**Hand-over after the customer visit: benchtop vacuum oven**

The customer dries, degasses and cures small parts for sensor makers. They need a heated chamber on a bench, emptied by their own pump. We expect to build 400 a year.

**Load**
- At least 40 litres, for odd-shaped parts.
- Three trays at once, each 200 × 400 mm, 75 mm high and 14 kg loaded.
- Load at up to 200 °C, and at 150 °C within two hours.
- Below 1 mbar. With the pump shut off, no more than 0.1 mbar rise in 30 minutes, empty and clean.
- Resins are light-sensitive: dark during the run, with a short look possible without breaking vacuum.

**Use**
- Gloved operators close it with one hand, under 50 N. It opens at least 90 degrees.
- It runs overnight unattended. One control fault must not let it overheat (IEC 61010-1 and 61010-2-010).
- The nitrogen line, regulated to 1 bar, may be left open. The chamber must not build up pressure.
- Wiped with isopropanol. A local technician replaces heaters and electrics without welding.

**Place**
- At most 620 mm wide, 750 mm deep and 500 mm high, over handles, plug and fittings, hoses aside.
- At most 90 kg empty.
- Pump and gas lines come from the left.
- 230 V, at most 6 A, because the pump shares the socket.

**Connections**
- Pump hose on a 9.53 mm tube end, nitrogen hose on 6.35 mm.
- One KF25 port for their reference gauge.
- C14 mains inlet.

**Cost**
- Works cost of €2,400 at most.

## Design

## What the vacuum and the trays ask

Atmosphere presses on every wall with 0.101 MPa. On a door sealing along a 306 mm square that is 0.101 × 306² ≈ 9.5 kN, so the door load must go straight into the chamber's rim and not through hinges or latch. The trays add 3 × 14 = 42 kg. At 230 V the 6 A limit allows 1380 W in all. I take four 320 W heaters: 1280 W, 5.6 A. With 280 W ones a full load would need 135 minutes to reach 150 °C.

I rate the oven for 220 °C, so that 200 °C isn't its limit.

## Layout

| Choice | Taken | Alternative, and why it loses |
|---|---|---|
| Chamber | Square, 300 × 300 × 508 mm, 45.7 litres | A round one needs a 317 mm bore for 40 litres at this length. It is lighter, but wants curved heaters and welded shelf runners. The square one uses flat heaters and loose shelves, which suits the cost target |
| Controls | Column on the left, 124 mm wide | Below the chamber, the 92 mm wide field of controls laid flat makes the cabinet 443 + 92 = 535 mm high, over the limit |
| Heat | Plates on the outside of the walls | Heated shelves warm the trays faster, but put mains wiring and more feedthroughs in the vacuum |
| Light | Solid outer door over a glass inner door | A loose blind gets laid aside and leaves the hot glass bare |

The hose tails stand on top of the column. The hoses drop down its left side, towards pump and gas supply.

## A box that atmosphere tries to fold

The liner is two U-shaped halves of 6 mm 304 plate and a 6 mm back wall. A sharp-cornered frame would see 0.101 × 306² / (2 × 6²) ≈ 131 MPa at its corners. The 12 mm inside radius brings this to about 116 MPa. The back wall sees about 0.31 × 0.101 × 306² / 6² ≈ 81 MPa, holes aside.

Each half is bent, so the worst stress lies in unwelded plate. The long seams run along the middle of roof and floor, where bending is about half as much.

Hot 304 yields at only about 125 MPa, so the elastic margin is thin. Collapse is further off: 16 × (125 × 6² / 4) / 306² = 0.19 MPa, or 1.9 atmospheres. A 5 mm wall would reach 116 × 36/25 = 167 MPa and yield. An 8 mm wall would add about 11 kg and break the mass limit.

The liner grows 405 × 17×10⁻⁶ × 200 ≈ 1.4 mm between its supports. The front pair is clamped and the rear pair slides in slots. The supports stand astride the feet, so the weight hardly bends the cabinet floor.

## A pane that seals itself

The pane is toughened glass, 350 × 350 × 12 mm. Its stress is 0.287 × 0.101 × 306² / 12² ≈ 19 MPa, against about 50 MPa for lasting load. At 8 mm it would be 42 MPa, with little left for scratches.

A pane fixed in the door would load hinges and latch as the gasket squashes. Mine floats on four springs of 1 mm wire, 10 mm outside, with three active coils. Each gives 4 N/mm × 5 mm = 20 N. Together, 80 N folds the gasket's thin lip for the first seal, and vacuum then presses the pane on the thick cushion. The pane can move 3.5 mm inwards.

It can also move 2.5 mm outwards. With nitrogen left on, it starts to lift at 80 N / 0.094 m² ≈ 0.9 kPa, and gas escapes past the lip.

The swing latch hooks behind a post on the cabinet, draws the door in by up to 3.5 mm and stops 1.5 mm past centre. About half the spring force reaches it: 40 N × 16 mm / 58 mm ≈ 11 N at the knob at most, before friction and the lip.

The outer door hangs on the inner one and is held by a 20 N magnet. It opens alone for a look.

## Heat, and who stops it

Four plate heaters cover 460 × 240 / (312 × 508) = 70% of the long walls. Aluminium clamp plates hold them flat. The sensor lies under the bottom shelf, close to the load. Its clip has countersunk screws, as raised heads would stand 1.65 mm above the shelf and rock a flat tray.

Three devices act in turn: the controller with its relay, a limit thermostat set by the user from 50 to 260 °C, and a cut-out that opens at 280 °C and is reset by hand. The last two read the left clamp plate, which leads the load. The user therefore sets the limit 20 to 40 °C above the bake temperature.

The right and top insulation is 48 mm thick. At about 0.06 W/mK it passes 0.06 × 190 / 0.048 ≈ 240 W/m², which puts the skin near 50 °C. At 28 mm it would pass 0.06 × 175 / 0.028 ≈ 375 W/m² and bring the skin near 65 °C, which leaves nothing for a warm room.

In a room at 40 °C the skin still reaches about 70 °C, so the cover is powder-coated outside: IEC 61010-1 allows bare metal 65 °C, but coated metal 80 °C. Its inside stays bare, to earth on the base. The left insulation faces the column and is 28 mm thick, so the wall beside the electrics comes near 65 °C, and higher in a warm room. The column's air must still be checked against the ratings of controller, supply and relay.

## Materials and processes at 400 a year

| Pieces | Material | Process, and what it asks |
|---|---|---|
| Cabinet, column, doors | 304, 1.2 mm; inner door 2 mm | Laser and bend; corner reliefs, holes clear of bends; cover powder-coated outside |
| Liner | 304, 6 mm | Laser, bend, TIG from inside; rim ground flat |
| Control panel | DC01, 1.5 mm | Laser, bend, powder coat |
| Shelves, partition, clamp plates | 5052 aluminium, 2 mm | Laser; shelves and partition bent, bottom shelf countersunk |
| Gasket | Silicone | Compression mould; parting line off the seal face |
| Hinge pins, latch bushes | Nickel silver | Turned; doesn't gall on stainless |
| Pane retainers | PTFE | Turned |
| Insulation | Ceramic fibre board, foil-wrapped | Sawn and routed |
| Gas tubes | 304 | Cut and bent, straight ends for the fittings |

The cost target decides against drawn door pans, whose press tools 400 sets a year would have to pay for. The gasket does get a mould, because joints in a cut cord would lie in the vacuum seal.

**Bought:** glass, heaters, valves, gauge, fittings, thermostats, relay, supply, inlet, KF25 clamp set, knobs, feet and fasteners.

## Order of assembly

1. Weld and leak-test the liner. Clamp on the heaters and screw in the sensor.
2. Weld the front frame to the base, lay the floor board, lower the liner in and bolt it down. Fit the feet and slide in the side and top boards.
3. Fit the partition and the finished column.
4. Connect the tubes and push in the thermostat bulbs. Fasten the back board with its washers and nuts, then lay the wiring.
5. Fit cover, back panel and side cover.
6. Put in shelves and gasket, and hang both doors.
7. Test earth, vacuum and temperature limits.

## Check against the brief

| Target | Verdict |
|---|---|
| 40 litres | Met: 45.7 |
| Three trays, 200 × 400 × 75 mm | Met: 224 mm between the shelf feet, 484 mm long, 85 mm high at the tightest place, under the gasket's upper edge |
| 14 kg a tray | Not shown when hot: 137 × (280 / 4 − 200 / 8) / (400 × 2² / 6) ≈ 23 MPa in a shelf is little for cold 5052, but at 200 °C it creeps; slow sag at 200 °C to be tested, and the shelves thickened or ribbed if it lasts |
| 200 °C | To be tested; rated 220 °C |
| 150 °C in two hours | Missed by estimate with full trays: 83 minutes empty, and 42 kg of steel adds 42 × 500 × 130 / 1280 ≈ 2130 s, or 36 minutes. These 119 minutes leave nothing for the trays' lag in vacuum, and the 6 A limit allows hardly more heat. So the oven is preheated empty and the trays are warmed in nitrogen before pumping. Whether a full load then keeps to two hours must be timed from loading |
| Below 1 mbar; 0.1 mbar rise in 30 minutes | To be tested |
| Dark, with a look | Look: met. Dark: missed at the edges, as side light enters through the 11 mm gap between the doors and, past the pane's edge, through the 3 mm gap behind the inner one. A soft black silicone lip round the window must bridge the doors, and the magnet be sized to hold against it. A black baffle on the cabinet must shade the rear gap but let nitrogen out. The lip's squash, the heat it holds in and the baffle's room beside the swinging pane have still to be worked out; darkness to be tested |
| Under 50 N to close | To be tested with one gloved hand; about 11 N before friction and lip |
| Opens 90 degrees | Met: both doors 110, outer one alone 150 |
| One control fault; IEC 61010 | To be tested; two further devices cut the heat |
| No pressure from nitrogen | To be tested at full flow; the pane lifts at about 0.9 kPa |
| Service without welding | Met: nuts on threaded studs hold the back board. On welded pins it would shut in the left insulation, and with it the floor and left heaters |
| Isopropanol | To be tested on the polycarbonate film, ABS knobs and powder coat |
| Lines from the left | Met: the hose tails are on the left column |
| 620 × 750 × 500 mm | Met: 570 wide over the latch knob, 673 deep over the port clamp, 468 high over the hose tails |
| 90 kg | Estimated at 82 kg, about 34 kg of it liner; to be weighed |
| 6 A | Met at 230 V and rated power: 5.6 A for the heaters, about 5.7 A in all. The heaters' order must hold their tolerance within the 5% left. Mains 10% high would draw about 6.2 A; the buyer must say whether the socket bears that |
| Connections | Met: 9.53 and 6.35 mm, KF25, C14 |
| €2,400 | Not costed; served by flat heaters, bent sheet and stock valves, but to be added up from quotes before release |

**Weak spots**
- The hot liner corners run close to yield. The first hot pump-downs need measuring for lasting set.
- The right side's skin, near 50 °C, must be measured against the standard, and so must the roof's. The outer door and the back panel are still bare, so their limit is 65 °C, and the door has only air between it and the hot glass. The panel has 30 mm of board and an air gap, where the roof reaches about 70 °C behind 48 mm in a room at 40 °C. Both therefore need powder outside, like the cover. They and the bare KF25 port, welded to the hot chamber, must be measured too, and judged for a room at 40 °C.
- There is no door stay. Opened fully together, the doors stop against the vacuum knob, so they mustn't be flung open. A stay must catch the inner door past 90 degrees but short of the knob, to spare the glass the blow. Its anchors, length and strength have still to be worked out.
- During a look under vacuum, nothing guards the user if the pane breaks. The window needs a clear shield, whose material and fixing are still open.
- Replacing the floor or left heater is slow: partition, gas tubes, thermostat bulbs, back board and left insulation come out first. The floor heater also needs the liner lifted out.
- Cooling is passive.

The model below has no lip, baffle, stay or shield yet, nor powder on the outer door and back panel. They hold up its release, and so does the full load's heating time: the stay, shield and powder protect people, and the brief needs the rest.

design.py (build123d, millimetres) builds the pieces and their assembly, and ends with product, the parts list, where each made piece names the folder of its shop programs. Its other words: bodies: what moves as one, the first standing still; joins: how the copies of a body hold; joints: a tree, each at 0 in the pose drawn; after: joints that move first; holds_by: the pair that keeps a setting, or hand, or load; lifts_off: kept on by its weight, or free to be pulled out; stops: copies that meet at the end of a range; springs: their two ends; order: each copy with the way it comes from, and how far; show: about six seconds of the product at work; in_place: wound, tied or threaded where it sits; carries: the load of its use; yearly: how many are made in a year; spec: the ratings, loads, sizes and flows of such a product; turn: leaves its place by turning; harnesses: wires and cables with their ends, holds and runs, cut to length. Part 1 of 3:

FILE: design.py
"""Benchtop vacuum oven, 46 litres, 230 V 1280 W: control column, glass inner door, solid outer door."""
from itertools import pairwise
from math import acos, atan2, degrees, radians, tan

from build123d import *


CUT = Mode.SUBTRACT
RIGHT, LEFT, REAR, FRONT, UP, DOWN = (1, 0, 0), (-1, 0, 0), (0, 1, 0), (0, -1, 0), (0, 0, 1), (0, 0, -1)

# Sheet
T, THICK, PANEL_T, FILM = 1.2, 2, 1.5, 0.5
BEND, RELIEF, GAP = 2 * T, 0.5, 0.3  # outside bend radius, corner relief, gap between flanges
CORNER = BEND + RELIEF
CLINCH, CLEAR, CLINCH_M5 = 5.4, 5, 6.4  # holes for M4 clinch nuts, for their screws, and for M5 clinch nuts

# Cabinet; the housings' origin lies on the bench under its front left corner
WIDTH, DEPTH, HEIGHT, FOOT, LIP = 414, 570, 428, 15, 16
TOP, FLOOR, MIDDLE = FOOT + HEIGHT, FOOT + T, FOOT + HEIGHT / 2
SEAM, LAP, TAB, EDGE = TOP - 8, 22, 30, 12  # the cover's seam behind the column, its laps and tabs, screws from an edge
FRAME_SIDES, FRAME_ENDS, FRAME_PLAY = 33, 17, 6  # the front frame's flanges, and its room round the liner
SLAB_Y, SIDE_SLAB, TOP_SLAB, FLOOR_SLAB, BACK_SLAB = 5, (382, 28, 48), (318, 48), (398, 40), (403, 30)  # insulation, 2 mm or more off the cabinet; the sides are thicker on the right
SLAB_Z, GROOVE = FLOOR + FLOOR_SLAB[1], (18, 8)
SLAB_MID = SLAB_Z + SIDE_SLAB[0] / 2

# Chamber
CX, CZ = 197, 229  # left of the middle, as the right insulation is thicker
BORE, LONG, WALL, WALL_R, RIM_Y = 300, 508, 6, 12, 2  # full vacuum bends the corners to 116 MPa
HALF, END_Y = BORE / 2 + WALL, RIM_Y + LONG
BACK_Y = END_Y + WALL
REAR_Y, WIRE_Y = 560, 555  # tubes and wires cross behind the insulation here
FEET_Y, FOOT_BASE = (60, 465), 10
FEET = [(CX + s * HALF, y) for s in (-1, 1) for y in FEET_Y]
SUPPORT_H, SUPPORT_FOOT, SUPPORT_LONG, SUPPORT_SLOTS, SLIDE = 87, 32, 80, [(18, -25), (18, 25)], 3
SUPPORT_SCREWS = [(CX + s * (HALF + u), y + v) for y in FEET_Y for s in (-1, 1) for u, v in SUPPORT_SLOTS]
SHELF_W, SHELF_L, SHELF_Y, SHORT, TALL = 284, 484, 256, 28, 92
SHELF_FOOT, SHELF_UNDER = {SHORT: 16, TALL: 30}, CZ - BORE / 2 + SHORT - THICK
PROBE_D, PROBE_LONG = 6, 300
PORT, PROBE, LINER_EARTH = (CX + 60, 300), (CX, SHELF_UNDER - PROBE_D / 2), (120, 135)  # x, z on the back wall
SLAB_STUDS = [(CX + s * 100, 200) for s in (-1, 1)]
KF_D, KF_RIM, KF_RECESS, KF_DEEP, KF_TUBE, KF_BORE, KF_WEB = 40, 3, 26.2, 2.5, 28, 24, 3.9  # KF25, ISO 2861
KF_LONG, PORT_LONG = 16, 80
KF_Y, KF_BACK = END_Y + PORT_LONG + KF_LONG, KF_RIM + tan(radians(15)) * (KF_D - KF_TUBE) / 2
G14, G14_PITCH, COPPER = 13.16, 1.337, 1.5  # G1/4, ISO 228, and its sealing ring
BOSS, UNION_H, UNION_WALL = (G14, 22, 26, 10), 20, 2  # the boss's bore, spigot, collar and height
PROBE_Y = BACK_Y + BOSS[3] + COPPER
CLIP_T, CLIP_Y, CLIP_HOLES, CLIP_FLARE = 0.5, PROBE_Y - PROBE_LONG, [(-10, -40), (10, -40)], (20, 30)
HEATER_Y, HEATER, STUD_ROWS, WELL_ROWS = 265, (460, 240, 3), (-60, 60), (-8, 8)
HEATER_STUDS, STACK = [(u, v) for u in (-150, 0, 150) for v in STUD_ROWS], HEATER[2] + THICK
LEAD_OUT = HALF + HEATER[2] / 2
HEATER_LEADS = {"left": (CX - LEAD_OUT, 270), "right": (CX + LEAD_OUT, 125), "floor": (150, CZ - LEAD_OUT), "roof": (95, CZ + LEAD_OUT)}
BULB_D, BULB_LONG, WELL_D, WELL_BORE, WELL_LONG = 3, 180, 6, 3.2, 206
WELL_X, WELLS = CX - HALF - STACK - WELL_D / 2, [CZ + v for v in WELL_ROWS]  # on the middle of the left heater's clamp plate

# Doors
DOOR_H, INNER_Y, INNER_DEEP, OUTER_DEEP = 386, -24, 21, 17
MAGNET, MAGNET_H, MAGNET_SPACER, FINGER_NOTCH, FINGER_Z = (380, 175), 20, 5, (18, 100), 320
OUTER_Y, DOOR_Z = INNER_Y - MAGNET_SPACER - MAGNET_H - THICK - T, CZ - DOOR_H / 2
WINDOW, PANE, PANE_PITCH, PANE_T, PANE_Y, FLOAT, SHOULDER = 270, 350, 344, 12, -5.5, 2.5, 16
SPOOL_D, SPOOL_CORE, SPOOL_LIP, SPOOL_POCKET, SPOOL_BORE, SPRING_SEAT, HEAD_SEAT = 28, 17, 2, 11, 6.3, 7, 10
SPOOL_LONG, SPOOL_GROOVE, DRAW_IN = PANE_T + 2 * SPOOL_LIP, PANE_T + 0.4, SHOULDER - FLOAT - HEAD_SEAT
PANE_CORNERS = [(CX + i * PANE_PITCH / 2, CZ + k * PANE_PITCH / 2) for i in (-1, 1) for k in (-1, 1)]
GASKET_LEG, GASKET_GRIP, GASKET_PINCH, LIP_OUT, LIP_UP = 3, 8, 1, 3.7, 1.5
LEAF_T, LEAF_W, LEAF_H, PIN_D, PIN_COLLAR, CURL = 1.5, 22, 54, 3.5, 1, 290
KNUCKLE, BOLT_OFF, BOLT_PITCH, NUT_PLATE = PIN_D / 2 + LEAF_T, 14.5, 33, (12, 48, 5)
PIN_TIGHT, PIN_FREE, PIN_LONG, INNER_AXIS = PIN_D + 0.08, PIN_D - 0.2, 11, 2
OUTER_AXIS, DOOR_BOLT_Y = INNER_AXIS - 2 * BOLT_OFF, INNER_AXIS - BOLT_OFF
INNER_HINGES, OUTER_HINGES = (CZ - 160, CZ + 160), (CZ - 103, CZ + 103)
INNER_OPEN, OUTER_OPEN = 109.8, 150.5  # both doors swing as far as the vacuum knob, the outer one alone until its hinges' bolt heads meet
LATCH_T, LATCH_R, LATCH_HUB, LATCH_BACK, LATCH_GRIP, PAST_CENTRE = 3, 35, 9, 18, 58, 1.5
BUSH_D, BUSH_H, RECEIVER_H, BUSH_HEAD, BUSH_BORE, NYLON = 8, 5.3, 7, 14, 5.3, 1.6
RECEIVER = (DOOR_BOLT_Y + LATCH_R, CZ + PAST_CENTRE)
LATCH_OPEN = degrees(acos((LATCH_BACK + BUSH_D / 2) / BOLT_PITCH))
SLIDE_H = THICK + GAP  # a bush that leaves a sheet free under its head

# Column
COLUMN, COLUMN_Y, RIM, RIM_END, PANEL_Y, COLUMN_LIP = 124, 30, 12.5, -1.7, 50, 36
STEEL_Y, BEHIND = PANEL_Y + FILM, -FILM - PANEL_T
SIDE_Y, SIDE = 302, (534, 423)
SLOT, SLOT_GRID = (55, 3), (120, 20.5, 4, 16)
SIDE_SCREWS = [(u, v) for u in (-237, 0, 237) for v in (-205, 205)] + [(u, v) for u in (-259, 259) for v in (-170, 0, 170)]
COLUMN_ROW = 185
COLUMN_SCREWS = [(y, MIDDLE + s * COLUMN_ROW) for y in (130, 320, 510) for s in (-1, 1)]
TAB_SCREWS, COVER_SCREWS = [(y, MIDDLE + COLUMN_ROW) for y in (170, 470)], [(y, FOOT + EDGE) for y in (120, 325, 530)]
PANEL_FIX_Y, PANEL_STUDS, PANEL_SCREW_X = 63, (70, 222, 345), -20
INLET, INLET_HOLES = (-COLUMN / 2, 75), (-20, 20)
EARTHS = [(UP, (-80, 510, FLOOR)), (LEFT, (0, 480, 100)), (REAR, (-58, STEEL_Y + PANEL_T, 70)),
          (REAR, (LINER_EARTH[0], BACK_Y, LINER_EARTH[1]))]  # column, cabinet, panel, liner
EARTH_SEAT, EARTH_GRIP = 4.2, 1.5
INLET_MOUTH = [(-12.3, -3.3), (12.3, -3.3), (12.3, 8.3), (7.3, 13.3), (-7.3, 13.3), (-12.3, 8.3)]  # IEC 60320 C14
INLET_PINS, CORD_AXIS, PLUG_END = [(-7, 3), (7, 3), (0, 7)], (0, 5), 50
GROMMETS = {"high": HEATER_LEADS["left"][1], "probe": PROBE[1], "low": 70}  # heights
WALL_TIES, PROBE_TIE, FLOOR_TIES = {"w1": (524, GROMMETS["high"]), "w2": (524, GROMMETS["low"])}, (540, 170), {"b1": 310, "b2": 80}
PROBE_TAPE = 140  # foil tape holds the probe's lead on the back board here
GAS_NOTCH = (298, 384)
BACK_SCREWS = [(40, FOOT + EDGE), (340, FOOT + EDGE), (40, TOP - EDGE), (340, TOP - EDGE), (WIDTH - EDGE, MIDDLE),
               (-EDGE, 150), (-110, 288), (-110, TOP - EDGE)]  # in base, cover and column

# Controls, x and z
PANEL_X = -58
VENT, VACUUM, GAUGE, DISPLAY = (-84, 375), (-38, 375), (PANEL_X, 322), (PANEL_X, 251)
FILTER, KEYS = (37, 19, FILM), [(PANEL_X + u, 229.5) for u in (-8.5, 8.5)]
KEY_PAD = (6, 6, 0.25)  # between the overlay and each key's switch
SWITCH, LIMIT, GREEN, RESET, RED = (-74, 192), (-69, 141), (-35, 192), (-31, 157), (-31, 120)
OVERLAY, OVERLAY_Z, DIAL_R, DIAL_TURN, LEDGE = (92, 302), 258, 17, 270, 2
TICKS = [(DIAL_TURN * (k / 50 - 0.5), 3 if k % 5 else 5) for k in range(51)]  # angle from the top, length
LIMIT_SET = 55  # the knob's pointer, clockwise from the top
KNOB_GRIP = 0.08  # each knob's bore is this much under its shaft
LIMIT_PEG = (-14, 0)  # keeps the thermostat from turning
BOARD, BOARD_Z, BOARD_T, STANDOFF = (76, 64), 246, 1.6, 10
BOARD_HOLES = [(u, v) for u in (-31, 31) for v in (-26, 26)]
GAUGE_STUDS, GAUGE_CLAMP, GAUGE_END = (-19, 19), -30, -66

# Gas lines
LARGE, SMALL, TUBE_WALL, TUBE_R, SOCKET = 10, 6, 1, 20, 13
VACUUM_PORT, VENT_PORT = (LARGE, 9.53, 7), (SMALL, 6.35, 4)  # in the valve, 3/8 or 1/4 in tube end, bore
PORT_BACK, PORT_UP, VALVE_SIDE, VALVE_END = 18, 25, 33, 50
PORT_Y, PORT_Z = PANEL_Y + PORT_BACK, VENT[1] + VALVE_SIDE - SOCKET
PORT_H, PORT_STEP = TOP + PORT_UP - PORT_Z, 27
VACUUM_VALVE, VENT_VALVE = (LARGE, 22, 16, 8), (SMALL, 16, 12, 6)  # tube, body, bonnet thread, stem
WHEEL_D, WHEEL_HUB, WHEEL_START, WHEEL_CONE, WHEEL_RIM, WHEEL_DOME = 42, 19, 15, 22, (27.5, 31.5), 4  # the vacuum knob, out from the panel
VACUUM_LINE = (LARGE, VACUUM, (70, 360), PANEL_Y + VALVE_END - SOCKET)  # tube, at the panel, at the liner, front end
VENT_LINE = (SMALL, VENT, (110, 320), PANEL_Y + VALVE_END - SOCKET)
GAUGE_LINE = (SMALL, GAUGE, (90, 280), PANEL_Y - GAUGE_END - SOCKET)
LINES, LINE_END = (VACUUM_LINE, VENT_LINE, GAUGE_LINE), BACK_Y + UNION_H - SOCKET
VENT_HOSE = [(-30, 82, 106), (-55, 190, 55), (-50, 240, -40), (-135, 255, -115)]  # from the port
VACUUM_HOSE = [(-72, 68, 122), (-126, 175, 85), (-102, 258, -30), (-180, 290, -115)]

# Partition and what it carries, y and z
PARTITION_X, PARTITION_Y, PARTITION_Z, PARTITION_FOOT = -18, (170, 450), (155, 365), 20
PARTITION_SCREWS = [(y, z) for y in (PARTITION_Y[0] - 12, PARTITION_Y[1] + 12) for z in (170, 290)]
SUPPLY, RELAY, STRIP = (235, 290), (320, 285), (400, 195)
SUPPLY_HOLES, RELAY_HOLES, STRIP_HOLES = (-19.5, 19.5), (-23.8, 23.8), (-33, 33)
POLES, POLE_PITCH, WAYS, WAY_PITCH, STRIP_W = ("PE", "L", "N", "L2", "L4", "N2", "HEAT"), 8, "abcd", 5, 24
TIES = {"m1": (215, 195), "m2": (320, 195), "s1": (190, 348), "s2": (300, 348), "s3": (430, 348)}  # mains low, signals high

# Terminals of the bought units
SWITCH_TABS, CUTOUT_TABS = [(-5.5, 0), (5.5, 0), (-5.5, 10), (5.5, 10)], [(0, -8), (0, 8)]
LIMIT_TABS, INLET_TABS = [(-12, 11), (12, 11)], [(0, 9), (-8, 1), (8, 1)]
SWITCH_END, LIMIT_BODY, LIMIT_END, CUTOUT_W, INLET_END, LAMP_END, PROBE_END = -26, -32, -41, 24, -32, -28, 12


# ---------------------------------------------------------------- features

def facing(way, x, y, z):
    """A place whose z axis points that way; on a wall its y axis points up."""
    return Plane((x, y, z), x_dir=(1, 0, 0) if way[2] else (-way[1], way[0], 0), z_dir=way).location


def on_panel(at, out=0):
    return facing(FRONT, at[0], PANEL_Y - out, at[1])


def on_back(at, y=BACK_Y):
    return facing(REAR, at[0], y, at[1])


def on_partition(at):
    return facing(LEFT, PARTITION_X, *at)


def behind(place, grip):
    """Where the nut of a screw sits."""
    return place * Location((0, 0, -grip), (180, 0, 0))


def block(x, y, z, mode=Mode.ADD):
    with Locations((min(x), min(y), min(z))):
        Box(*(abs(b - a) for a, b in (x, y, z)), align=Align.MIN, mode=mode)


def rod(d, start, end, mode=Mode.ADD):
    with Locations((0, 0, (start + end) / 2)):
        Cylinder(d / 2, abs(end - start), mode=mode)


def hexagon(flats, start, end, mode=Mode.ADD):
    with BuildPart() as prism:
        with BuildSketch(Plane.XY.offset(start)):
            RegularPolygon(flats / 2, 6, major_radius=False, rotation=30)
        extrude(amount=end - start)
    add(prism.part, mode=mode)


def flutes(d, count, start, end):
    with PolarLocations(d / 2, count):
        with Locations(Location((0, 0, (start + end) / 2), (0, 0, 45))):
            Box(0.7, 0.7, end - start, mode=CUT)


def pierce(d, way, points):
    with Locations(*[facing(way, *p) for p in points]):
        Cylinder(d / 2, 7, mode=CUT)


def folded(axis, points, t, start, end, r=None):
    """Sheet bent along an axis: the points trace one face, and the metal lies to their left."""
    plane, way = {"X": (Plane.YZ, 1), "Y": (Plane.XZ, -1), "Z": (Plane.XY, 1)}[axis]
    near, r = [Vector(p) for p in points], r or t
    left = [(b - a).normalized().rotate(Axis.Z, 90) * t for a, b in pairwise(near)]
    far = [p + (a + b) / (1 + a.dot(b) / t ** 2) for p, a, b in zip(near, [Vector(), *left], [*left, Vector()])]
    with BuildPart() as strip:
        with BuildSketch(plane.offset(way * start)) as section:
            Polygon(*near, *far[::-1], align=None)
            for p, q, (a, b) in zip(near[1:], far[1:], pairwise(left)):
                outer, inner = (p, q) if a.cross(b).Z > 0 else (q, p)
                fillet(section.vertices().sort_by_distance(inner)[0], r)
                fillet(section.vertices().sort_by_distance(outer)[0], r + t)
        extrude(amount=way * (end - start))
    add(strip.part)


def pan(y, deep, t):
    """A door pan with its face at y. Its upright bends run the whole height and close the corners; top and bottom fit between them."""
    e, edge, z = 2 * t + RELIEF, y + deep, (DOOR_Z, DOOR_Z + DOOR_H)
    folded("Z", [(0, edge), (0, y), (WIDTH, y), (WIDTH, edge)], t, *z)
    for end, inward in zip(z, (1, -1)):  # the seams are welded shut and dressed; no weld metal is drawn
        block((2 * t, WIDTH - 2 * t), (y, y + t), (end, end + inward * e), CUT)
        block((t + GAP, WIDTH - t - GAP), (y + e, edge), (end, end + inward * t))
    folded("X", [(edge, z[1]), (y, z[1]), (y, z[0]), (edge, z[0])], t, e, WIDTH - e)


def mitre(x, y, z, angle, cut=(-GAP / 2, GAP / 2)):
    with Locations(Location((x, y, z), (0, angle, 0))):
        block((-2 * LAP, 2 * LAP), (-T, T), cut, CUT)


def bolt_heights(hinges):
    return [z + s * BOLT_PITCH / 2 for z in hinges for s in (-1, 1)]


def line_span(line):
    return Vector(line[2][0] - line[1][0], 0, line[2][1] - line[1][1])


def line_place(line):
    across = line_span(line).normalized()
    return Plane((line[1][0], 0, line[1][1]), x_dir=across, z_dir=across.cross(Vector(REAR))).location


# ---------------------------------------------------------------- cabinet

def make_cover():  # roof and right side: it lifts off and lays the heaters bare
    with BuildPart() as cover:
        folded("Y", [(WIDTH, FOOT), (WIDTH, TOP), (0, TOP), (0, SEAM)], T, BEND, DEPTH - BEND)
        folded("Z", [(WIDTH - LIP, 0), (WIDTH, 0), (WIDTH, DEPTH), (WIDTH - LAP, DEPTH)], T, FOOT, TOP - CORNER)
        folded("X", [(DEPTH, TOP - LAP), (DEPTH, TOP), (0, TOP), (0, TOP - LIP)], T, CORNER, WIDTH - CORNER)
        mitre(0, 0, TOP, 45, (-LIP, GAP / 2))
        for y in (0, DEPTH):
            mitre(WIDTH, y, TOP, -45)
        for y, z in TAB_SCREWS:
            block((0, T), (y - TAB / 2, y + TAB / 2), (z - 8, SEAM))
        pierce(CLINCH, LEFT, [(0, *p) for p in TAB_SCREWS])
        pierce(CLINCH, REAR, [(x, DEPTH, z) for x, z in BACK_SCREWS[2:5]])
        pierce(CLEAR, RIGHT, [(WIDTH, *p) for p in COVER_SCREWS])
        pierce(5.5, RIGHT, [(WIDTH, *RECEIVER)])
    return cover.part


def make_base():  # floor and left wall
    with BuildPart() as base:
        folded("Y", [(0, SEAM - GAP), (0, FOOT), (WIDTH - T, FOOT), (WIDTH - T, FOOT + LAP)], T, BEND, DEPTH - BEND)
        block((WIDTH - T - CORNER, WIDTH), (0, FRAME_SIDES + 2), (FOOT, TOP), CUT)
        folded("Z", [(0, LIP), (0, 0), (LIP, 0)], T, FOOT + CORNER, SEAM - GAP)
        folded("X", [(0, FOOT + LIP), (0, FOOT), (LIP, FOOT)], T, CORNER, WIDTH - LIP - GAP)
        folded("X", [(DEPTH - LAP, FOOT), (DEPTH, FOOT), (DEPTH, FOOT + LAP)], T, CORNER, WIDTH - LAP - GAP)
        mitre(0, 0, TOP, 45, (-GAP / 2, LIP))
        mitre(0, 0, FOOT, -45)
        for y, z in TAB_SCREWS:
            block((0, T), (y - TAB / 2 - 1, y + TAB / 2 + 1), (z - 9, TOP), CUT)
        for z in (GAS_NOTCH, (WELLS[0] - 5, WELLS[1] + 5)):  # for the gas lines and the capillaries
            block((0, T), (WIRE_Y - 5, DEPTH), z, CUT)
        pierce(5.5, LEFT, [(0, INNER_AXIS + BOLT_OFF, z) for z in bolt_heights(INNER_HINGES)])
        pierce(CLINCH, LEFT, [(0, *p) for p in COLUMN_SCREWS + PARTITION_SCREWS] + [(WIDTH, *p) for p in COVER_SCREWS])
        pierce(16, LEFT, [(0, WIRE_Y, z) for z in GROMMETS.values()])
        pierce(16, LEFT, [(0, HEATER_Y + u, CZ + v) for u, v in HEATER_STUDS])  # a socket reaches the left heater's nuts
        for v in (-5, 5):  # cable ties
            pierce(5, LEFT, [(0, y, z + v) for y, z in WALL_TIES.values()] + [(0, PROBE_TIE[0] + v, PROBE_TIE[1])])
            pierce(5, UP, [(x, WIRE_Y + v, FOOT) for x in FLOOR_TIES.values()])
        pierce(9, UP, [(*p, FOOT) for p in FEET])
        pierce(CLINCH_M5, UP, [(*p, FOOT) for p in SUPPORT_SCREWS])
        pierce(CLINCH, REAR, [(x, DEPTH, z) for x, z in BACK_SCREWS[:2]])
    return base.part


def make_front_frame():  # its side flanges back the hinges and the latch's receiver
    left, right, roof = T, WIDTH - T, TOP - T
    with BuildPart() as frame:
        folded("Z", [(left, FRAME_SIDES), (left, T), (right, T), (right, FRAME_SIDES)], T, FLOOR + CORNER, roof - CORNER)
        folded("X", [(FRAME_ENDS, roof), (T, roof), (T, FLOOR), (FRAME_ENDS, FLOOR)], T, left + CORNER, right - CORNER)
        with BuildSketch(facing(REAR, CX, T, CZ)):
            RectangleRounded(2 * (HALF + FRAME_PLAY), 2 * (HALF + FRAME_PLAY), WALL_R + WALL + FRAME_PLAY)
        extrude(amount=T, mode=CUT)
        pierce(CLINCH_M5, LEFT, [(left, INNER_AXIS + BOLT_OFF, z) for z in bolt_heights(INNER_HINGES)] + [(right, *RECEIVER)])
    return frame.part


def make_back_panel():  # also shuts the column behind the gas lines
    left, right, low, high, step = BEND - COLUMN, WIDTH - BEND, FOOT + BEND, TOP - BEND, GAS_NOTCH[0] - LAP
    with BuildPart() as back:
        with BuildSketch() as outline:
            Polygon((-LAP, low), (right, low), (right, high), (left, high), (left, step), (-LAP, step), align=None)
            fillet(outline.vertices(), 3)
            with Locations(PORT):
                Circle(KF_D / 2 + 2, mode=CUT)
            with Locations(*BACK_SCREWS):
                Circle(CLEAR / 2, mode=CUT)
        extrude(amount=T)
    return back.part


def make_slab(wide, thick, rows):  # its grooves slide over the heater's nuts and the bulb wells
    with BuildPart() as slab:
        block((-wide / 2, wide / 2), (SLAB_Y, BACK_Y), (0, thick))
        with Locations(*[(x, 0) for x in rows]):
            block((-GROOVE[0] / 2, GROOVE[0] / 2), (SLAB_Y, BACK_Y), (0, GROOVE[1]), CUT)
    return slab.part


def make_floor_insulation():
    with BuildPart() as slab:
        with BuildSketch():
            with Locations((WIDTH / 2, FRAME_ENDS + 2)):
                Rectangle(FLOOR_SLAB[0], BACK_Y, align=(Align.CENTER, Align.MIN))
            with Locations(*[(CX + s * (HALF + SUPPORT_FOOT), y + FRAME_ENDS / 2) for s in (-1, 1) for y in FEET_Y]):
                RectangleRounded(2 * SUPPORT_FOOT + 20, SUPPORT_LONG + FRAME_ENDS + 20, 7, mode=CUT)
        extrude(amount=FLOOR_SLAB[1])
    return slab.part


def make_back_insulation():
    holes = [(PORT, KF_D + 4), (PROBE, BOSS[2] + 4), ((LINER_EARTH[0] - 9, LINER_EARTH[1]), 36), *[(line[2], 24) for line in LINES],
             *[(at, 14) for at in HEATER_LEADS.values()], *[(at, 8) for at in SLAB_STUDS]]
    with BuildPart() as slab:
        with BuildSketch():
            with Locations((WIDTH - T - 2, SLAB_Z)):
                Rectangle(BACK_SLAB[0], TOP - T - 2 - SLAB_Z, align=(Align.MAX, Align.MIN))
            for at, d in holes:
                with Locations(at):
                    Circle(d / 2, mode=CUT)
            for line in LINES:
                SlotCenterPoint(*line[1:3], LARGE + 4, mode=CUT)
            SlotCenterPoint((0, CZ), (WELL_X, CZ), 24, mode=CUT)
        extrude(amount=BACK_SLAB[1])
    return slab.part


# ---------------------------------------------------------------- chamber

def make_liner_half(rim_stock=0):
    with BuildPart() as half:
        folded("Y", [(0, -HALF), (HALF, -HALF), (HALF, HALF), (0, HALF)], WALL, -rim_stock, LONG, WALL_R)
    return half.part


def make_liner_back():
    with BuildPart() as back:
        with BuildSketch():
            RectangleRounded(BORE + WALL, BORE + WALL, WALL_R + WALL / 2)
            for (x, z), d in ((PORT, KF_TUBE), (PROBE, BOSS[1]), *[(line[2], line[0] + 2 * UNION_WALL) for line in LINES]):
                with Locations((x - CX, z - CZ)):
                    Circle(d / 2 + 0.18, mode=CUT)
        extrude(amount=WALL)
    return back.part


def make_support():  # astride a foot: its legs give as the liner widens, and its slots let the liner be set and grow lengthwise
    with BuildPart() as support:
        folded("Y", [(0, SUPPORT_H), (0, 0), (SUPPORT_FOOT, 0)], THICK, -SUPPORT_LONG / 2, SUPPORT_LONG / 2)
        block((0, 11), (-13, 13), (0, SUPPORT_H), CUT)
        with BuildSketch(), Locations(*SUPPORT_SLOTS):
            SlotCenterToCenter(2 * SLIDE, BUSH_D + 1, rotation=90)
        extrude(amount=THICK, mode=CUT)
    return support.part


def make_stub(bore, spigot, collar, high):
    with BuildPart() as stub:
        rod(spigot, -WALL, 0)
        rod(collar, 0, high)
        rod(bore, -WALL, high, CUT)
    return stub.part


def make_tube(d, bore, long):
    with BuildPart() as tube:
        rod(d, 0, long)
        rod(bore, 0, long, CUT)
    return tube.part


def make_port_flange(bore=KF_BORE, long=KF_LONG):  # KF25, ISO 2861
    with BuildPart() as flange:
        with BuildSketch(Plane.XZ):
            Polygon((bore / 2, KF_DEEP), (KF_RECESS / 2, KF_DEEP), (KF_RECESS / 2, 0), (KF_D / 2, 0), (KF_D / 2, KF_RIM),
                    (KF_TUBE / 2, KF_BACK), (KF_TUBE / 2, long), (bore / 2, long), align=None)
        revolve(axis=Axis.Z)
    return flange.part


def make_line(line):
    d, across, start = line[0], line_span(line).length, line[3]
    with BuildPart() as tube:
        with BuildLine():
            FilletPolyline((0, start), (0, REAR_Y), (across, REAR_Y), (across, LINE_END), radius=TUBE_R)
        with BuildSketch(Plane.XZ.offset(-start)):
            Circle(d / 2)
            Circle(d / 2 - TUBE_WALL, mode=CUT)
        sweep()
    return tube.part


def make_gasket():  # the door's springs fold the thin lip for the first seal; vacuum then squeezes the cushion by a fifth
    middle, face, w, groove = HALF - WALL / 2, RIM_Y - PANE_Y, WALL / 2 + GASKET_LEG, (WALL - GASKET_PINCH) / 2
    frame, skirt = RIM_Y - T, w + FRAME_PLAY  # a skirt shuts the gap in the front frame; the inner leg is a ramp for the shelves
    with BuildPart() as gasket:
        with BuildSketch(mode=Mode.PRIVATE) as rim:
            RectangleRounded(2 * middle, 2 * middle, WALL_R + WALL / 2)
        with BuildSketch(Plane.XZ), Locations((middle, 0)):
            Polygon((groove, 0), (groove, -GASKET_GRIP), (w, -GASKET_GRIP), (w, frame), (skirt, frame), (skirt, frame + 0.8), (w, frame + 1.5),
                    (w, face - 3.2), (w + LIP_OUT + 0.6, face + LIP_UP - 0.5), (w + LIP_OUT, face + LIP_UP), (w, face - 1.5), (w - 2, face),
                    (2 - w, face), (-w, face - 2), (-w, 0), (-groove - 1, -GASKET_GRIP), (-groove, -GASKET_GRIP), (-groove, 0), align=None)
        sweep(path=rim.wire())
    return gasket.part


def make_shelf(high):
    w, foot = SHELF_W / 2, SHELF_FOOT[high]
    with BuildPart() as shelf:
        folded("Y", [(w - foot, 0), (w, 0), (w, high), (-w, high), (-w, 0), (foot - w, 0)], THICK, -SHELF_L / 2, SHELF_L / 2)
        if high == SHORT:
            with Locations(*[(u, CLIP_Y - SHELF_Y + v, high) for u, v in CLIP_HOLES]):  # flush heads: a flat tray can't rock
                CounterSinkHole(1.55, 3.36, counter_sink_angle=90)
        else:
            with BuildSketch(Plane.YZ):
                with Locations((0, high / 2)), GridLocations(225, 0, 2, 1):
                    RectangleRounded(185, 48, 6)
            extrude(amount=w, both=True, mode=CUT)
    return shelf.part


def make_probe_clip():  # its flare finds the probe; it presses the tip on the shelf and screens it from the floor
    knee = Vector(20, -PROBE_D)
    tip = knee + Vector(CLIP_FLARE[0], 0).rotate(Axis.Z, -CLIP_FLARE[1])
    with BuildPart() as clip:
        folded("X", [tip, knee, (-25, -PROBE_D), (-25, 0), (-48, 0)], CLIP_T, -20, 20, 4 * CLIP_T)
        pierce(3.1, UP, [(*p, 0) for p in CLIP_HOLES])
    return clip.part


def make_heater_plate(t=THICK, hole=5.5):
    with BuildPart() as plate:
        with BuildSketch():
            RectangleRounded(*HEATER[:2], 5)
            with Locations(*HEATER_STUDS):
                Circle(hole / 2, mode=CUT)
        extrude(amount=t)
    return plate.part


# ---------------------------------------------------------------- doors

def make_inner_door():
    with BuildPart() as door:
        pan(INNER_Y, INNER_DEEP, THICK)
        with BuildSketch(facing(REAR, CX, INNER_Y, CZ)):
            RectangleRounded(WINDOW, WINDOW, 15)
        extrude(amount=THICK, mode=CUT)
        pierce(5.5, LEFT, [(0, DOOR_BOLT_Y, z) for z in bolt_heights(INNER_HINGES + OUTER_HINGES)])
        pierce(5.5, RIGHT, [(WIDTH, DOOR_BOLT_Y, z) for z in (CZ, CZ + BOLT_PITCH)])
        pierce(5.1, FRONT, [(x, INNER_Y, z) for x, z in PANE_CORNERS])
        pierce(4.5, FRONT, [(MAGNET[0], INNER_Y, MAGNET[1])])
    return door.part


def make_outer_door():
    with BuildPart() as door:
        pan(OUTER_Y, OUTER_DEEP, T)
        pierce(5.5, LEFT, [(0, OUTER_AXIS - BOLT_OFF, z) for z in bolt_heights(OUTER_HINGES)])
        with BuildSketch(facing(LEFT, WIDTH, OUTER_Y + OUTER_DEEP, FINGER_Z)):  # 20 mm of room for gloved fingers
            RectangleRounded(*FINGER_NOTCH, 6)
        extrude(amount=T, mode=CUT)
    return door.part


def make_hinge_leaf():  # about its pin; turned over, it is the upper leaf
    with BuildPart() as leaf:
        block((PIN_D / 2, KNUCKLE), (0, LEAF_W), (-LEAF_H / 2, LEAF_H / 2))
        fillet(leaf.edges().filter_by(Axis.X).group_by(Axis.Y)[-1], 10)
        block((0, KNUCKLE), (0, KNUCKLE + RELIEF), (-PIN_COLLAR / 2, LEAF_H / 2), CUT)
        revolve(leaf.faces().sort_by(Axis.Y)[0], Axis((0, 0, 0), DOWN), CURL)
        pierce(5.5, LEFT, [(KNUCKLE, BOLT_OFF, z) for z in bolt_heights([0])])
    return leaf.part


def make_hinge_pin():
    with BuildPart() as pin:
        rod(PIN_TIGHT, -PIN_LONG, 0)
        rod(PIN_FREE, 0, PIN_LONG)
        chamfer(pin.edges().group_by(Axis.Z)[0] + pin.edges().group_by(Axis.Z)[-1], 0.4)
        rod(2 * KNUCKLE, -PIN_COLLAR / 2, PIN_COLLAR / 2)
    return pin.part


def make_nut_plate():
    with BuildPart() as plate:
        Box(*NUT_PLATE, align=(Align.CENTER, Align.CENTER, Align.MIN))
        with GridLocations(0, BOLT_PITCH, 1, 2):
            Hole(2.5)
    return plate.part


def make_retainer():  # its groove takes a corner of the pane
    with BuildPart() as spool:
        rod(SPOOL_CORE, 0, SPOOL_LONG)
        rod(SPOOL_D, 0, SPOOL_LIP)
        rod(SPOOL_D, SPOOL_LIP + SPOOL_GROOVE, SPOOL_LONG)
        rod(SPOOL_BORE, 0, SPOOL_LONG, CUT)
        rod(SPOOL_POCKET, 0, SPRING_SEAT, CUT)
        rod(SPOOL_POCKET, HEAD_SEAT, SPOOL_LONG, CUT)
    return spool.part


def make_latch():  # its slot draws the door in over the receiver and ends past centre
    r, low = BUSH_D / 2, -16
    with BuildPart() as latch:
        block((16, LATCH_GRIP + 12), (low, LATCH_BACK), (0, LATCH_T))
        fillet(latch.edges().filter_by(Axis.Z), 3)
        with BuildSketch():
            with Locations((LATCH_HUB, 0)):
                SlotCenterToCenter(2 * LATCH_HUB, 2 * LATCH_HUB)
        extrude(amount=LATCH_T)
        with BuildSketch() as slot:
            with Locations((LATCH_R, PAST_CENTRE)):
                Polygon((r, r), (-r - 1, r), (-r - 1, 0), (-r - 8, low - 2), (r, low - 2), align=None)
            fillet(slot.vertices().group_by(Axis.Y)[-1], THICK)
            Circle(r + GAP / 2)
        extrude(amount=LATCH_T, mode=CUT)
    return latch.part


def make_bush(high):
    with BuildPart() as bush:
        rod(BUSH_D, 0, high)
        rod(BUSH_HEAD, high, high + THICK)
        Hole(BUSH_BORE / 2)
    return bush.part


def make_strike():
    with BuildPart() as strike:
        with BuildSketch():
            RectangleRounded(22, 40, 3)
        extrude(amount=THICK)
    return strike.part


# ---------------------------------------------------------------- column

def make_column():
    x, y = -COLUMN, COLUMN_Y
    with BuildPart() as column:
        folded("Y", [(0, TOP - COLUMN_LIP), (0, TOP), (x, TOP), (x, FOOT), (0, FOOT), (0, FOOT + COLUMN_LIP)], T, y + BEND, DEPTH - BEND)
        block((-BEND, 0), (y, 100), (FOOT + BEND, TOP - BEND), CUT)  # the panel comes in from the right
        for z in ((FOOT, FOOT + BEND), (TOP - BEND, TOP)):
            block((-BEND - T, 0), (y, 100), z, CUT)
        for z in ((FOOT, FLOOR), (TOP - T, TOP)):
            block((-BEND - T, RIM_END), (y + BEND, 98), z)
        folded("Z", [(x, y + RIM), (x, y), (x + RIM, y)], T, FOOT + CORNER, TOP - CORNER)
        folded("X", [(y + RIM, TOP), (y, TOP), (y, TOP - RIM)], T, x + CORNER, RIM_END)
        folded("X", [(y, FOOT + RIM), (y, FOOT), (y + RIM, FOOT)], T, x + CORNER, RIM_END)
        mitre(x, y, TOP, 45)  # both mitres are welded shut and dressed; no weld metal is drawn
        mitre(x, y, FOOT, -45)
        folded("Z", [(-GAP, DEPTH), (x, DEPTH), (x, DEPTH - RIM)], T, FOOT + CORNER, TOP - CORNER)
        with BuildSketch(facing(RIGHT, x, SIDE_Y + 11, MIDDLE)):  # service opening
            RectangleRounded(476, HEIGHT - 36, 8)
        extrude(amount=T, mode=CUT)
        with BuildSketch(on_back(INLET, DEPTH)):  # IEC 60320 C14 inlet
            Rectangle(27.5, 32)
        extrude(amount=-T, mode=CUT)
        pierce(CLINCH, LEFT, [(x, SIDE_Y + u, MIDDLE + v) for u, v in SIDE_SCREWS])
        pierce(CLEAR, LEFT, [(0, *p) for p in COLUMN_SCREWS + TAB_SCREWS])
        block((VENT[0] - EDGE, 0), (DEPTH - T, DEPTH), GAS_NOTCH, CUT)  # the gas lines go in from behind
        pierce(CLINCH, REAR, [(u, DEPTH, v) for u, v in BACK_SCREWS[5:]])
        pierce(3.4, REAR, [(INLET[0] + u, DEPTH, INLET[1]) for u in INLET_HOLES])
        pierce(CLEAR, UP, [(PANEL_SCREW_X, PANEL_FIX_Y, FOOT)])
        pierce(SMALL + 1, UP, [(VENT[0], PORT_Y, TOP)])
        pierce(LARGE + 1, UP, [(VACUUM[0], PORT_Y, TOP)])
    return column.part


def make_reveal():  # lines the recess between rim and panel
    with BuildPart() as reveal:
        x, z = RIM - COLUMN, HEIGHT / 2 - RIM
        folded("Y", [(RIM_END, -z), (x, -z), (x, z), (RIM_END, z)], T, COLUMN_Y + T, STEEL_Y)
    return reveal.part


def make_side_cover():
    with BuildPart() as cover:
        with BuildSketch():
            RectangleRounded(*SIDE, 2)
            with GridLocations(*SLOT_GRID):
                SlotOverall(*SLOT, mode=CUT)
            with Locations(*SIDE_SCREWS):
                Circle(CLEAR / 2, mode=CUT)
        extrude(amount=T)
    return cover.part


def control_holes():
    with BuildSketch() as holes:
        for at, d in ((VENT, VENT_VALVE[2]), (VACUUM, VACUUM_VALVE[2]), (GAUGE, 52), (LIMIT, 10), (GREEN, 8), (RED, 8), (RESET, 10)):
            with Locations(at):
                Circle(d / 2 + 0.15)
        with Locations(SWITCH):
            Rectangle(22, 28.5)
    return holes.sketch


def make_control_panel():
    e, edge = 2 * PANEL_T + RELIEF, STEEL_Y + 20
    with BuildPart() as panel:
        folded("Z", [(T - COLUMN, edge), (T - COLUMN, STEEL_Y), (-GAP, STEEL_Y), (-GAP, STEEL_Y + 9)], PANEL_T, FLOOR + e, TOP - T - e)
        folded("X", [(STEEL_Y, FLOOR + 20), (STEEL_Y, FLOOR), (edge, FLOOR)], PANEL_T, T - COLUMN + e, -GAP - e)
        for z in ((FOOT, FOOT + LIP), (TOP - LIP, TOP)):  # clears the side cover's nuts
            block((-COLUMN, T - COLUMN + e), (STEEL_Y, edge), z, CUT)
        with BuildSketch(Plane.XZ.offset(-STEEL_Y)):
            add(control_holes())
            with Locations(DISPLAY):  # leaves a ledge behind the window
                Rectangle(FILTER[0] - 2 * LEDGE, FILTER[1] - 2 * LEDGE)
            with Locations(LIMIT), Locations(LIMIT_PEG):
                Circle(1.65)
            with Locations((PANEL_X, KEYS[0][1])):  # the overlay flexes over this opening
                SlotOverall(40, 20)
            with Locations((PANEL_X, BOARD_Z)), Locations(*BOARD_HOLES):
                Circle(2.1)
        extrude(amount=-PANEL_T, mode=CUT)
        pierce(6.5, LEFT, [(T - COLUMN, PANEL_FIX_Y, z) for z in PANEL_STUDS])
        pierce(CLINCH, UP, [(PANEL_SCREW_X, PANEL_FIX_Y, FLOOR)])
    return panel.part


def make_overlay():
    with BuildPart() as overlay:
        with BuildSketch():
            with Locations((PANEL_X, OVERLAY_Z)):
                RectangleRounded(*OVERLAY, 12)
            add(control_holes(), mode=CUT)
            with Locations(SWITCH):
                Rectangle(23.6, 29, mode=CUT)
            with Locations(DISPLAY):
                Rectangle(FILTER[0] + GAP, FILTER[1] + GAP, mode=CUT)
        extrude(amount=FILM)
        with BuildSketch(Plane.XY.offset(FILM)):
            for angle, long in TICKS:
                with Locations(Location(LIMIT, angle) * Pos(0, DIAL_R + long / 2)):
                    Rectangle(0.3, long)
        extrude(amount=-0.3, mode=CUT)
    return overlay.part


def make_tile(wide, high, t):
    with BuildPart() as tile:
        Box(wide, high, t, align=(Align.CENTER, Align.CENTER, Align.MIN))
    return tile.part


def make_port(tube, end, bore):
    with BuildPart() as port:
        rod(tube, 0, PORT_STEP)
        rod(end, PORT_STEP, PORT_H)
        chamfer(port.edges().group_by(Axis.Z)[0] + port.edges().group_by(Axis.Z)[-1], GAP)
        Hole(bore / 2)
    return port.part


def make_gauge_bracket():
    with BuildPart() as bracket:
        folded("Y", [(-32, BEHIND), (-32, GAUGE_CLAMP), (32, GAUGE_CLAMP), (32, BEHIND)], THICK, -14, 14)
        pierce(18, UP, [(0, 0, GAUGE_CLAMP)])
        pierce(4.5, UP, [(u, 0, GAUGE_CLAMP) for u in GAUGE_STUDS])
    return bracket.part


def make_partition():  # shields the electrics from the oven's wall and cools the relay
    (a, b), x = PARTITION_Y, PARTITION_X + THICK
    with BuildPart() as partition:
        folded("Z", [(0, a - PARTITION_FOOT), (0, a), (x, a), (x, b), (0, b), (0, b + PARTITION_FOOT)], THICK, *PARTITION_Z)
        pierce(CLEAR, LEFT, [(0, *p) for p in PARTITION_SCREWS])
        for (y, z), holes, d in ((SUPPLY, SUPPLY_HOLES, 3.4), (RELAY, RELAY_HOLES, 4.5), (STRIP, STRIP_HOLES, 3.4)):
            pierce(d, LEFT, [(x, y, z + v) for v in holes])
        pierce(5, LEFT, [(x, y, z + v) for y, z in TIES.values() for v in (-5, 5)])
    return partition.part


def make_board():
    with BuildPart() as board:
        with BuildSketch():
            Rectangle(*BOARD)
            with Locations(*BOARD_HOLES):
                Circle(1.6, mode=CUT)
        extrude(amount=BOARD_T)
    return board.part


# ---------------------------------------------------------------- bought units

def make_pane():
    with BuildPart() as pane:
        with BuildSketch():
            Rectangle(PANE, PANE)
            with GridLocations(PANE_PITCH, PANE_PITCH, 2, 2):
                Circle(SPOOL_CORE / 2 + 0.6, mode=CUT)
        extrude(amount=PANE_T)
    return pane.part


def make_valve(tube, body, bonnet, stem):  # angle pattern, with compression ends
    with BuildPart() as valve:
        block((-body / 2, body / 2), (-body / 2, body / 2), (BEHIND, -30))
        rod(bonnet, BEHIND, 10)
        rod(tube + 5, -30, -VALVE_END)
        hexagon(tube + 8, 14 - VALVE_END, -VALVE_END)
        with Locations(Location((0, 0, -PORT_BACK), (-90, 0, 0))):
            rod(tube + 5, 0, VALVE_SIDE)
            hexagon(tube + 8, VALVE_SIDE - 14, VALVE_SIDE)
            rod(stem - 2, 0, VALVE_SIDE, CUT)
            rod(tube, VALVE_SIDE - SOCKET, VALVE_SIDE, CUT)
        rod(stem, -12, 10, CUT)
        rod(stem + 4, -24, -12, CUT)  # the seat is the floor of this gallery
        rod(stem - 2, -VALVE_END, -24, CUT)
        rod(tube, -VALVE_END, SOCKET - VALVE_END, CUT)
    return valve.part


def make_union(tube):
    with BuildPart() as union:
        rod(tube + 2 * UNION_WALL, -WALL, UNION_H)
        hexagon(tube + 8, 0, 5)
        hexagon(tube + 8, UNION_H - SOCKET, UNION_H)
        rod(tube - 2 * TUBE_WALL, -WALL, UNION_H, CUT)
        rod(tube, UNION_H - SOCKET, UNION_H, CUT)
    return union.part


def make_stem(d):
    with BuildPart() as stem:
        with BuildSketch(Plane.XZ):
            Polygon((0, -26), (d / 2 - 2, -26), (d / 2, -22), (d / 2, 22), (0, 22), align=None)
        revolve(axis=Axis.Z)
        block((-d, d), (d / 2 - 1.4, d), (11, 22), CUT)  # flat for the knob
    return stem.part


def flatted(stem, level):
    """The section of a knob's D bore."""
    with BuildSketch(Plane.XY.offset(level)) as bore:
        Circle((stem - KNOB_GRIP) / 2)
        with Locations((0, stem - 1.4)):
            Rectangle(stem, stem, mode=CUT)
    return bore.sketch


def make_vacuum_knob():  # a domed wheel with a thin, serrated rim
    r, hub, (back, front) = WHEEL_D / 2, WHEEL_HUB / 2, WHEEL_RIM
    with BuildPart() as knob:
        with BuildSketch(Plane.XZ) as section:
            with BuildLine():
                dome = TangentArc((0, front + WHEEL_DOME), (r, front), tangent=(1, 0))
                Polyline(dome @ 1, (r, back), (r - 2, back), (hub, WHEEL_CONE), (hub, WHEEL_START), (0, WHEEL_START), dome @ 0)  # the hub
            make_face()
            fillet(section.vertices().sort_by_distance((r, front))[0], 1)
        revolve(axis=Axis.Z)
        flutes(WHEEL_D, 60, back, front + WHEEL_DOME)
        extrude(flatted(VACUUM_VALVE[3], WHEEL_START), WHEEL_CONE - WHEEL_START, mode=CUT)
    return knob.part


def make_knob(d, ribs, start, end, edge, stem, cap=0, pointer=False):
    with BuildPart() as knob:
        rod(d, start, end)
        fillet(knob.edges().group_by(Axis.Z)[-1], edge)
        flutes(d, ribs, start, end)
        extrude(flatted(stem, start), min(22, end - 3) - start, mode=CUT)
        if pointer:
            block((-0.6, 0.6), (cap / 2, d / 2 + 1), (start, end))
            rod(18, start, 4, CUT)  # covers the nut
        if cap:
            rod(cap, end - FILM, end, CUT)
    return knob.part


def make_latch_knob():  # DIN 319
    with BuildPart() as knob:
        with Locations((0, 0, 10)):
            Sphere(12.5)
        split(bisect_by=Plane.XY)
        rod(6, 0, 11, CUT)
    return knob.part


def make_disc(d, t):
    with BuildPart() as disc:
        rod(d, 0, t)
    return disc.part


def make_gauge():
    with BuildPart() as gauge:
        rod(62, 0, 2)
        flutes(62, 120, 0, 2)
        rod(57, 0, 8)
        fillet(gauge.edges().group_by(Axis.Z)[-1], 2.5)
        rod(52, -26, 0)
        hexagon(14, -34, -26)
        rod(G14, -45, -34)
        with Locations(*[(u, 0) for u in GAUGE_STUDS]):
            rod(4, -41, -26)
        rod(50, 2, 8, CUT)
        rod(2.5, -45, -30, CUT)
    return gauge.part


def make_gauge_dial():
    with BuildPart() as dial:
        with BuildSketch():
            Circle(25)
            for count, long, wide in ((61, 2, 0.35), (7, 4, 0.7)):
                with PolarLocations(22 - long / 2, count, -45, DIAL_TURN, endpoint=True):
                    Rectangle(long, wide, mode=CUT)
        extrude(amount=FILM)
        with Locations((-4.5, -14.5), (4.5, -14.5)):  # screw heads
            rod(3.5, 0, 1.5)
    return dial.part


def make_gauge_pointer():
    with BuildPart() as pointer:
        with BuildSketch():
            Circle(3)
            Polygon((-2, -12), (2, -12), (0.3, 21), (-0.3, 21), align=None)
        extrude(amount=1)
    return pointer.part


def make_gauge_connector():
    with BuildPart() as connector:
        hexagon(17, -50, -35)
        rod(SMALL + 5, GAUGE_END, -50)
        hexagon(14, GAUGE_END, GAUGE_END + SOCKET)
        rod(G14, -45 - COPPER, -35, CUT)
        rod(4, GAUGE_END, -45, CUT)
        rod(SMALL, GAUGE_END, GAUGE_END + SOCKET, CUT)
    return connector.part


def tabs(places, start, end):
    with Locations(*places):
        block((-3.15, 3.15), (-0.4, 0.4), (start, end))


def make_switch():
    with BuildPart() as switch:
        block((-12.5, 12.5), (-15.5, 15.5), (0, 2.2))
        chamfer(switch.edges().group_by(Axis.Z)[-1], 0.8)
        block((-10.85, 10.85), (-14.1, 14.1), (-17, 0))
        with BuildSketch(Plane.XZ):  # two barbs spring out behind the panel
            Polygon((10, BEHIND), (10, BEHIND - 8), (11.6, BEHIND), align=None)
            mirror(about=Plane.YZ)
        extrude(amount=4, both=True)
        block((-8.2, 8.2), (-10.5, 10.5), (-6, 3), CUT)
        tabs(SWITCH_TABS, SWITCH_END, -17)
    return switch.part


def make_rocker():
    with BuildPart() as rocker:
        with BuildSketch(Plane.YZ):
            Circle(10.3)
            Polygon((0, 3.5), (-11, 5), (-11, -3), (11, -3), (11, 5), align=None, mode=Mode.INTERSECT)
        extrude(amount=8.15, both=True)
    return rocker.part


def make_lamp():
    with BuildPart() as lamp:
        rod(11, 0, 4)
        fillet(lamp.edges().group_by(Axis.Z)[-1], 3)
        rod(8, LAMP_END, 0)
    return lamp.part


def make_cutout():
    with BuildPart() as cutout:
        block((-CUTOUT_W / 2, CUTOUT_W / 2), (-19, 19), (LIMIT_BODY, BEHIND))
        rod(10, BEHIND, 5)
        rod(7.1, 0, 5, CUT)
        tabs(CUTOUT_TABS, LIMIT_END, LIMIT_BODY)
    return cutout.part


def make_reset_button():
    with BuildPart() as button:
        rod(7, 0, 8)
        fillet(button.edges().group_by(Axis.Z)[-1], 1.5)
    return button.part


def make_thermostat():
    with BuildPart() as thermostat:
        block((-22, 22), (-18, 18), (LIMIT_BODY, BEHIND))
        fillet(thermostat.edges().filter_by(Axis.Z), 3)
        rod(10, BEHIND, 3.5)
        rod(6.1, -6, 3.5, CUT)
        with Locations(LIMIT_PEG):
            rod(3, BEHIND, -FILM - GAP)
        tabs(LIMIT_TABS, LIMIT_END, LIMIT_BODY)
    return thermostat.part


def make_spindle():
    with BuildPart() as spindle:
        rod(6, -6, 15)
        block((-3, 3), (1.6, 3), (4, 15), CUT)
    return spindle.part


def make_bulb(at, turn, rise, well):  # its capillary turns from the switch's back to the wall and rises to the well
    (x, z), wall, start, end = at, -3, PANEL_Y - LIMIT_BODY, BACK_Y - WELL_LONG + BULB_LONG
    with BuildPart() as bulb:
        with BuildLine():
            FilletPolyline((x, start, z), (x, turn, z), (wall, turn, z), (wall, rise, z), (wall, rise, well), (wall, WIRE_Y, well),
                           (WELL_X, WIRE_Y, well), (WELL_X, end, well), radius=6)
        with BuildSketch(facing(REAR, x, start, z)):
            Circle(0.75)
        sweep()
        with Locations(facing(FRONT, WELL_X, end, well)):
            rod(BULB_D, 0, BULB_LONG)
    return bulb.part


def make_probe():
    with BuildPart() as probe:
        rod(PROBE_D, -PROBE_LONG, PROBE_END)
        fillet(probe.edges().group_by(Axis.Z)[0], 2.9)
        rod(G14, -12, 0)
        hexagon(17, 0, 7)
    return probe.part


def make_relay():
    with BuildPart() as relay:
        block((-22.5, 22.5), (-30, 30), (0, 23))
        for s, v in zip((-1, 1), RELAY_HOLES):
            block((-5, 5), (s * 18.5, s * 30), (3, 23), CUT)
            with GridLocations(25.4, 0, 2, 1):  # terminal wells
                block((-5.5, 5.5), (s * 18.5, s * 30), (15, 23), CUT)
            pierce(4.5, UP, [(0, v, 1.5)])
    return relay.part


def make_supply():
    with BuildPart() as supply:
        block((-25.5, 25.5), (-31.25, 31.25), (0, 28))
        block((-25.5, 25.5), (-31.25, -17.25), (16, 28), CUT)  # the terminals' step
        with Locations(*[(0, v) for v in SUPPLY_HOLES]):
            rod(3, 0, 3, CUT)
    return supply.part

def make_terminal_strip():
    with BuildPart() as strip:
        block((-STRIP_W / 2, STRIP_W / 2), (-28, 28), (0, 25))
        block((-6, 6), (-38, 38), (0, 4))
        with Locations(*[(0, v) for v in STRIP_HOLES]):
            Hole(1.6)
    return strip.part


def make_inlet():  # IEC 60320 C14
    with BuildPart() as inlet:
        block((-15.5, 15.5), (-18, 18), (0, 3))
        block((-13.6, 13.6), (-15.85, 15.85), (-24, 0))
        with BuildSketch():
            SlotOverall(50, 10)
        extrude(amount=3)
        with Locations(*[(u, 0, 3) for u in INLET_HOLES]):
            CounterSinkHole(1.7, 3.36, counter_sink_angle=90)
        with BuildSketch(Plane.XY.offset(3)):
            Polygon(*INLET_MOUTH, align=None)
        extrude(amount=-16.5, mode=CUT)
        with Locations(*INLET_PINS):
            block((-1, 1), (-2, 2), (-14, 1.5))
        block((-12, 12), (-14, -6), (2, 3), CUT)  # fuse drawer
        tabs(INLET_TABS, INLET_END, -24)
    return inlet.part


def make_cord_plug():  # IEC 60320 C13
    with BuildPart() as plug:
        with BuildSketch(Plane.XY.offset(3)):
            Polygon(*INLET_MOUTH, align=None)
            offset(amount=-GAP)
        extrude(amount=-16)
        with BuildSketch(Plane.XY.offset(3)), Locations(CORD_AXIS):
            RectangleRounded(27, 19, 4)
        extrude(amount=30)
        with Locations(CORD_AXIS):
            rod(11, 33, PLUG_END)
        with Locations(*INLET_PINS):
            block((-0.97, 0.97), (-2, 2), (-14, 2), CUT)  # the contacts grip the pins
    return plug.part


def make_grommet():
    with BuildPart() as grommet:
        rod(18.6, 0, 1.6)
        rod(15.9, -4.7, 0)
        with BuildSketch(Plane.XZ):  # two fingers spring out behind the sheet
            Polygon((7.5, -T), (7.5, -4.7), (8.5, -T), align=None)
            mirror(about=Plane.YZ)
        extrude(amount=2, both=True)
        with GridLocations(0, 5, 1, 2):
            block((-9, 9), (-0.5, 0.5), (-5, 0), CUT)
        Hole(6.35)
        fillet(grommet.edges().group_by(Axis.Z)[-1], 0.8)
    return grommet.part


def make_centring_ring():
    with BuildPart() as ring:
        Cylinder(13, 8)
        Cylinder(14, KF_WEB)
        Hole(KF_BORE / 2)
    return ring.part


def make_port_seal():
    with BuildPart() as seal:
        Torus(16.5, 2.5)
    return seal.part


def make_clamp_jaw(side):  # KF25
    slope = tan(radians(15))
    rim = KF_WEB / 2 + KF_RIM
    with BuildPart() as clamp:
        Cylinder(27.5, 16)
        block((-37, 41), (-7, 7), (-8, 8))  # hinge and lugs
        with Locations(Location((35.5, 0, 0), (-90, 0, 0))):  # swing bolt and wing nut
            rod(10, -11, 17)
            block((-1.5, 1.5), (-13, 13), (13, 23))
        with BuildSketch(Plane.XZ):
            Polygon((16, -rim - 4 * slope), (22, -rim + 2 * slope), (22, rim - 2 * slope), (16, rim + 4 * slope), align=None)
        revolve(axis=Axis.Z, mode=CUT)
        Hole(16)
        split(bisect_by=Plane.ZX, keep=side)
    return clamp.part
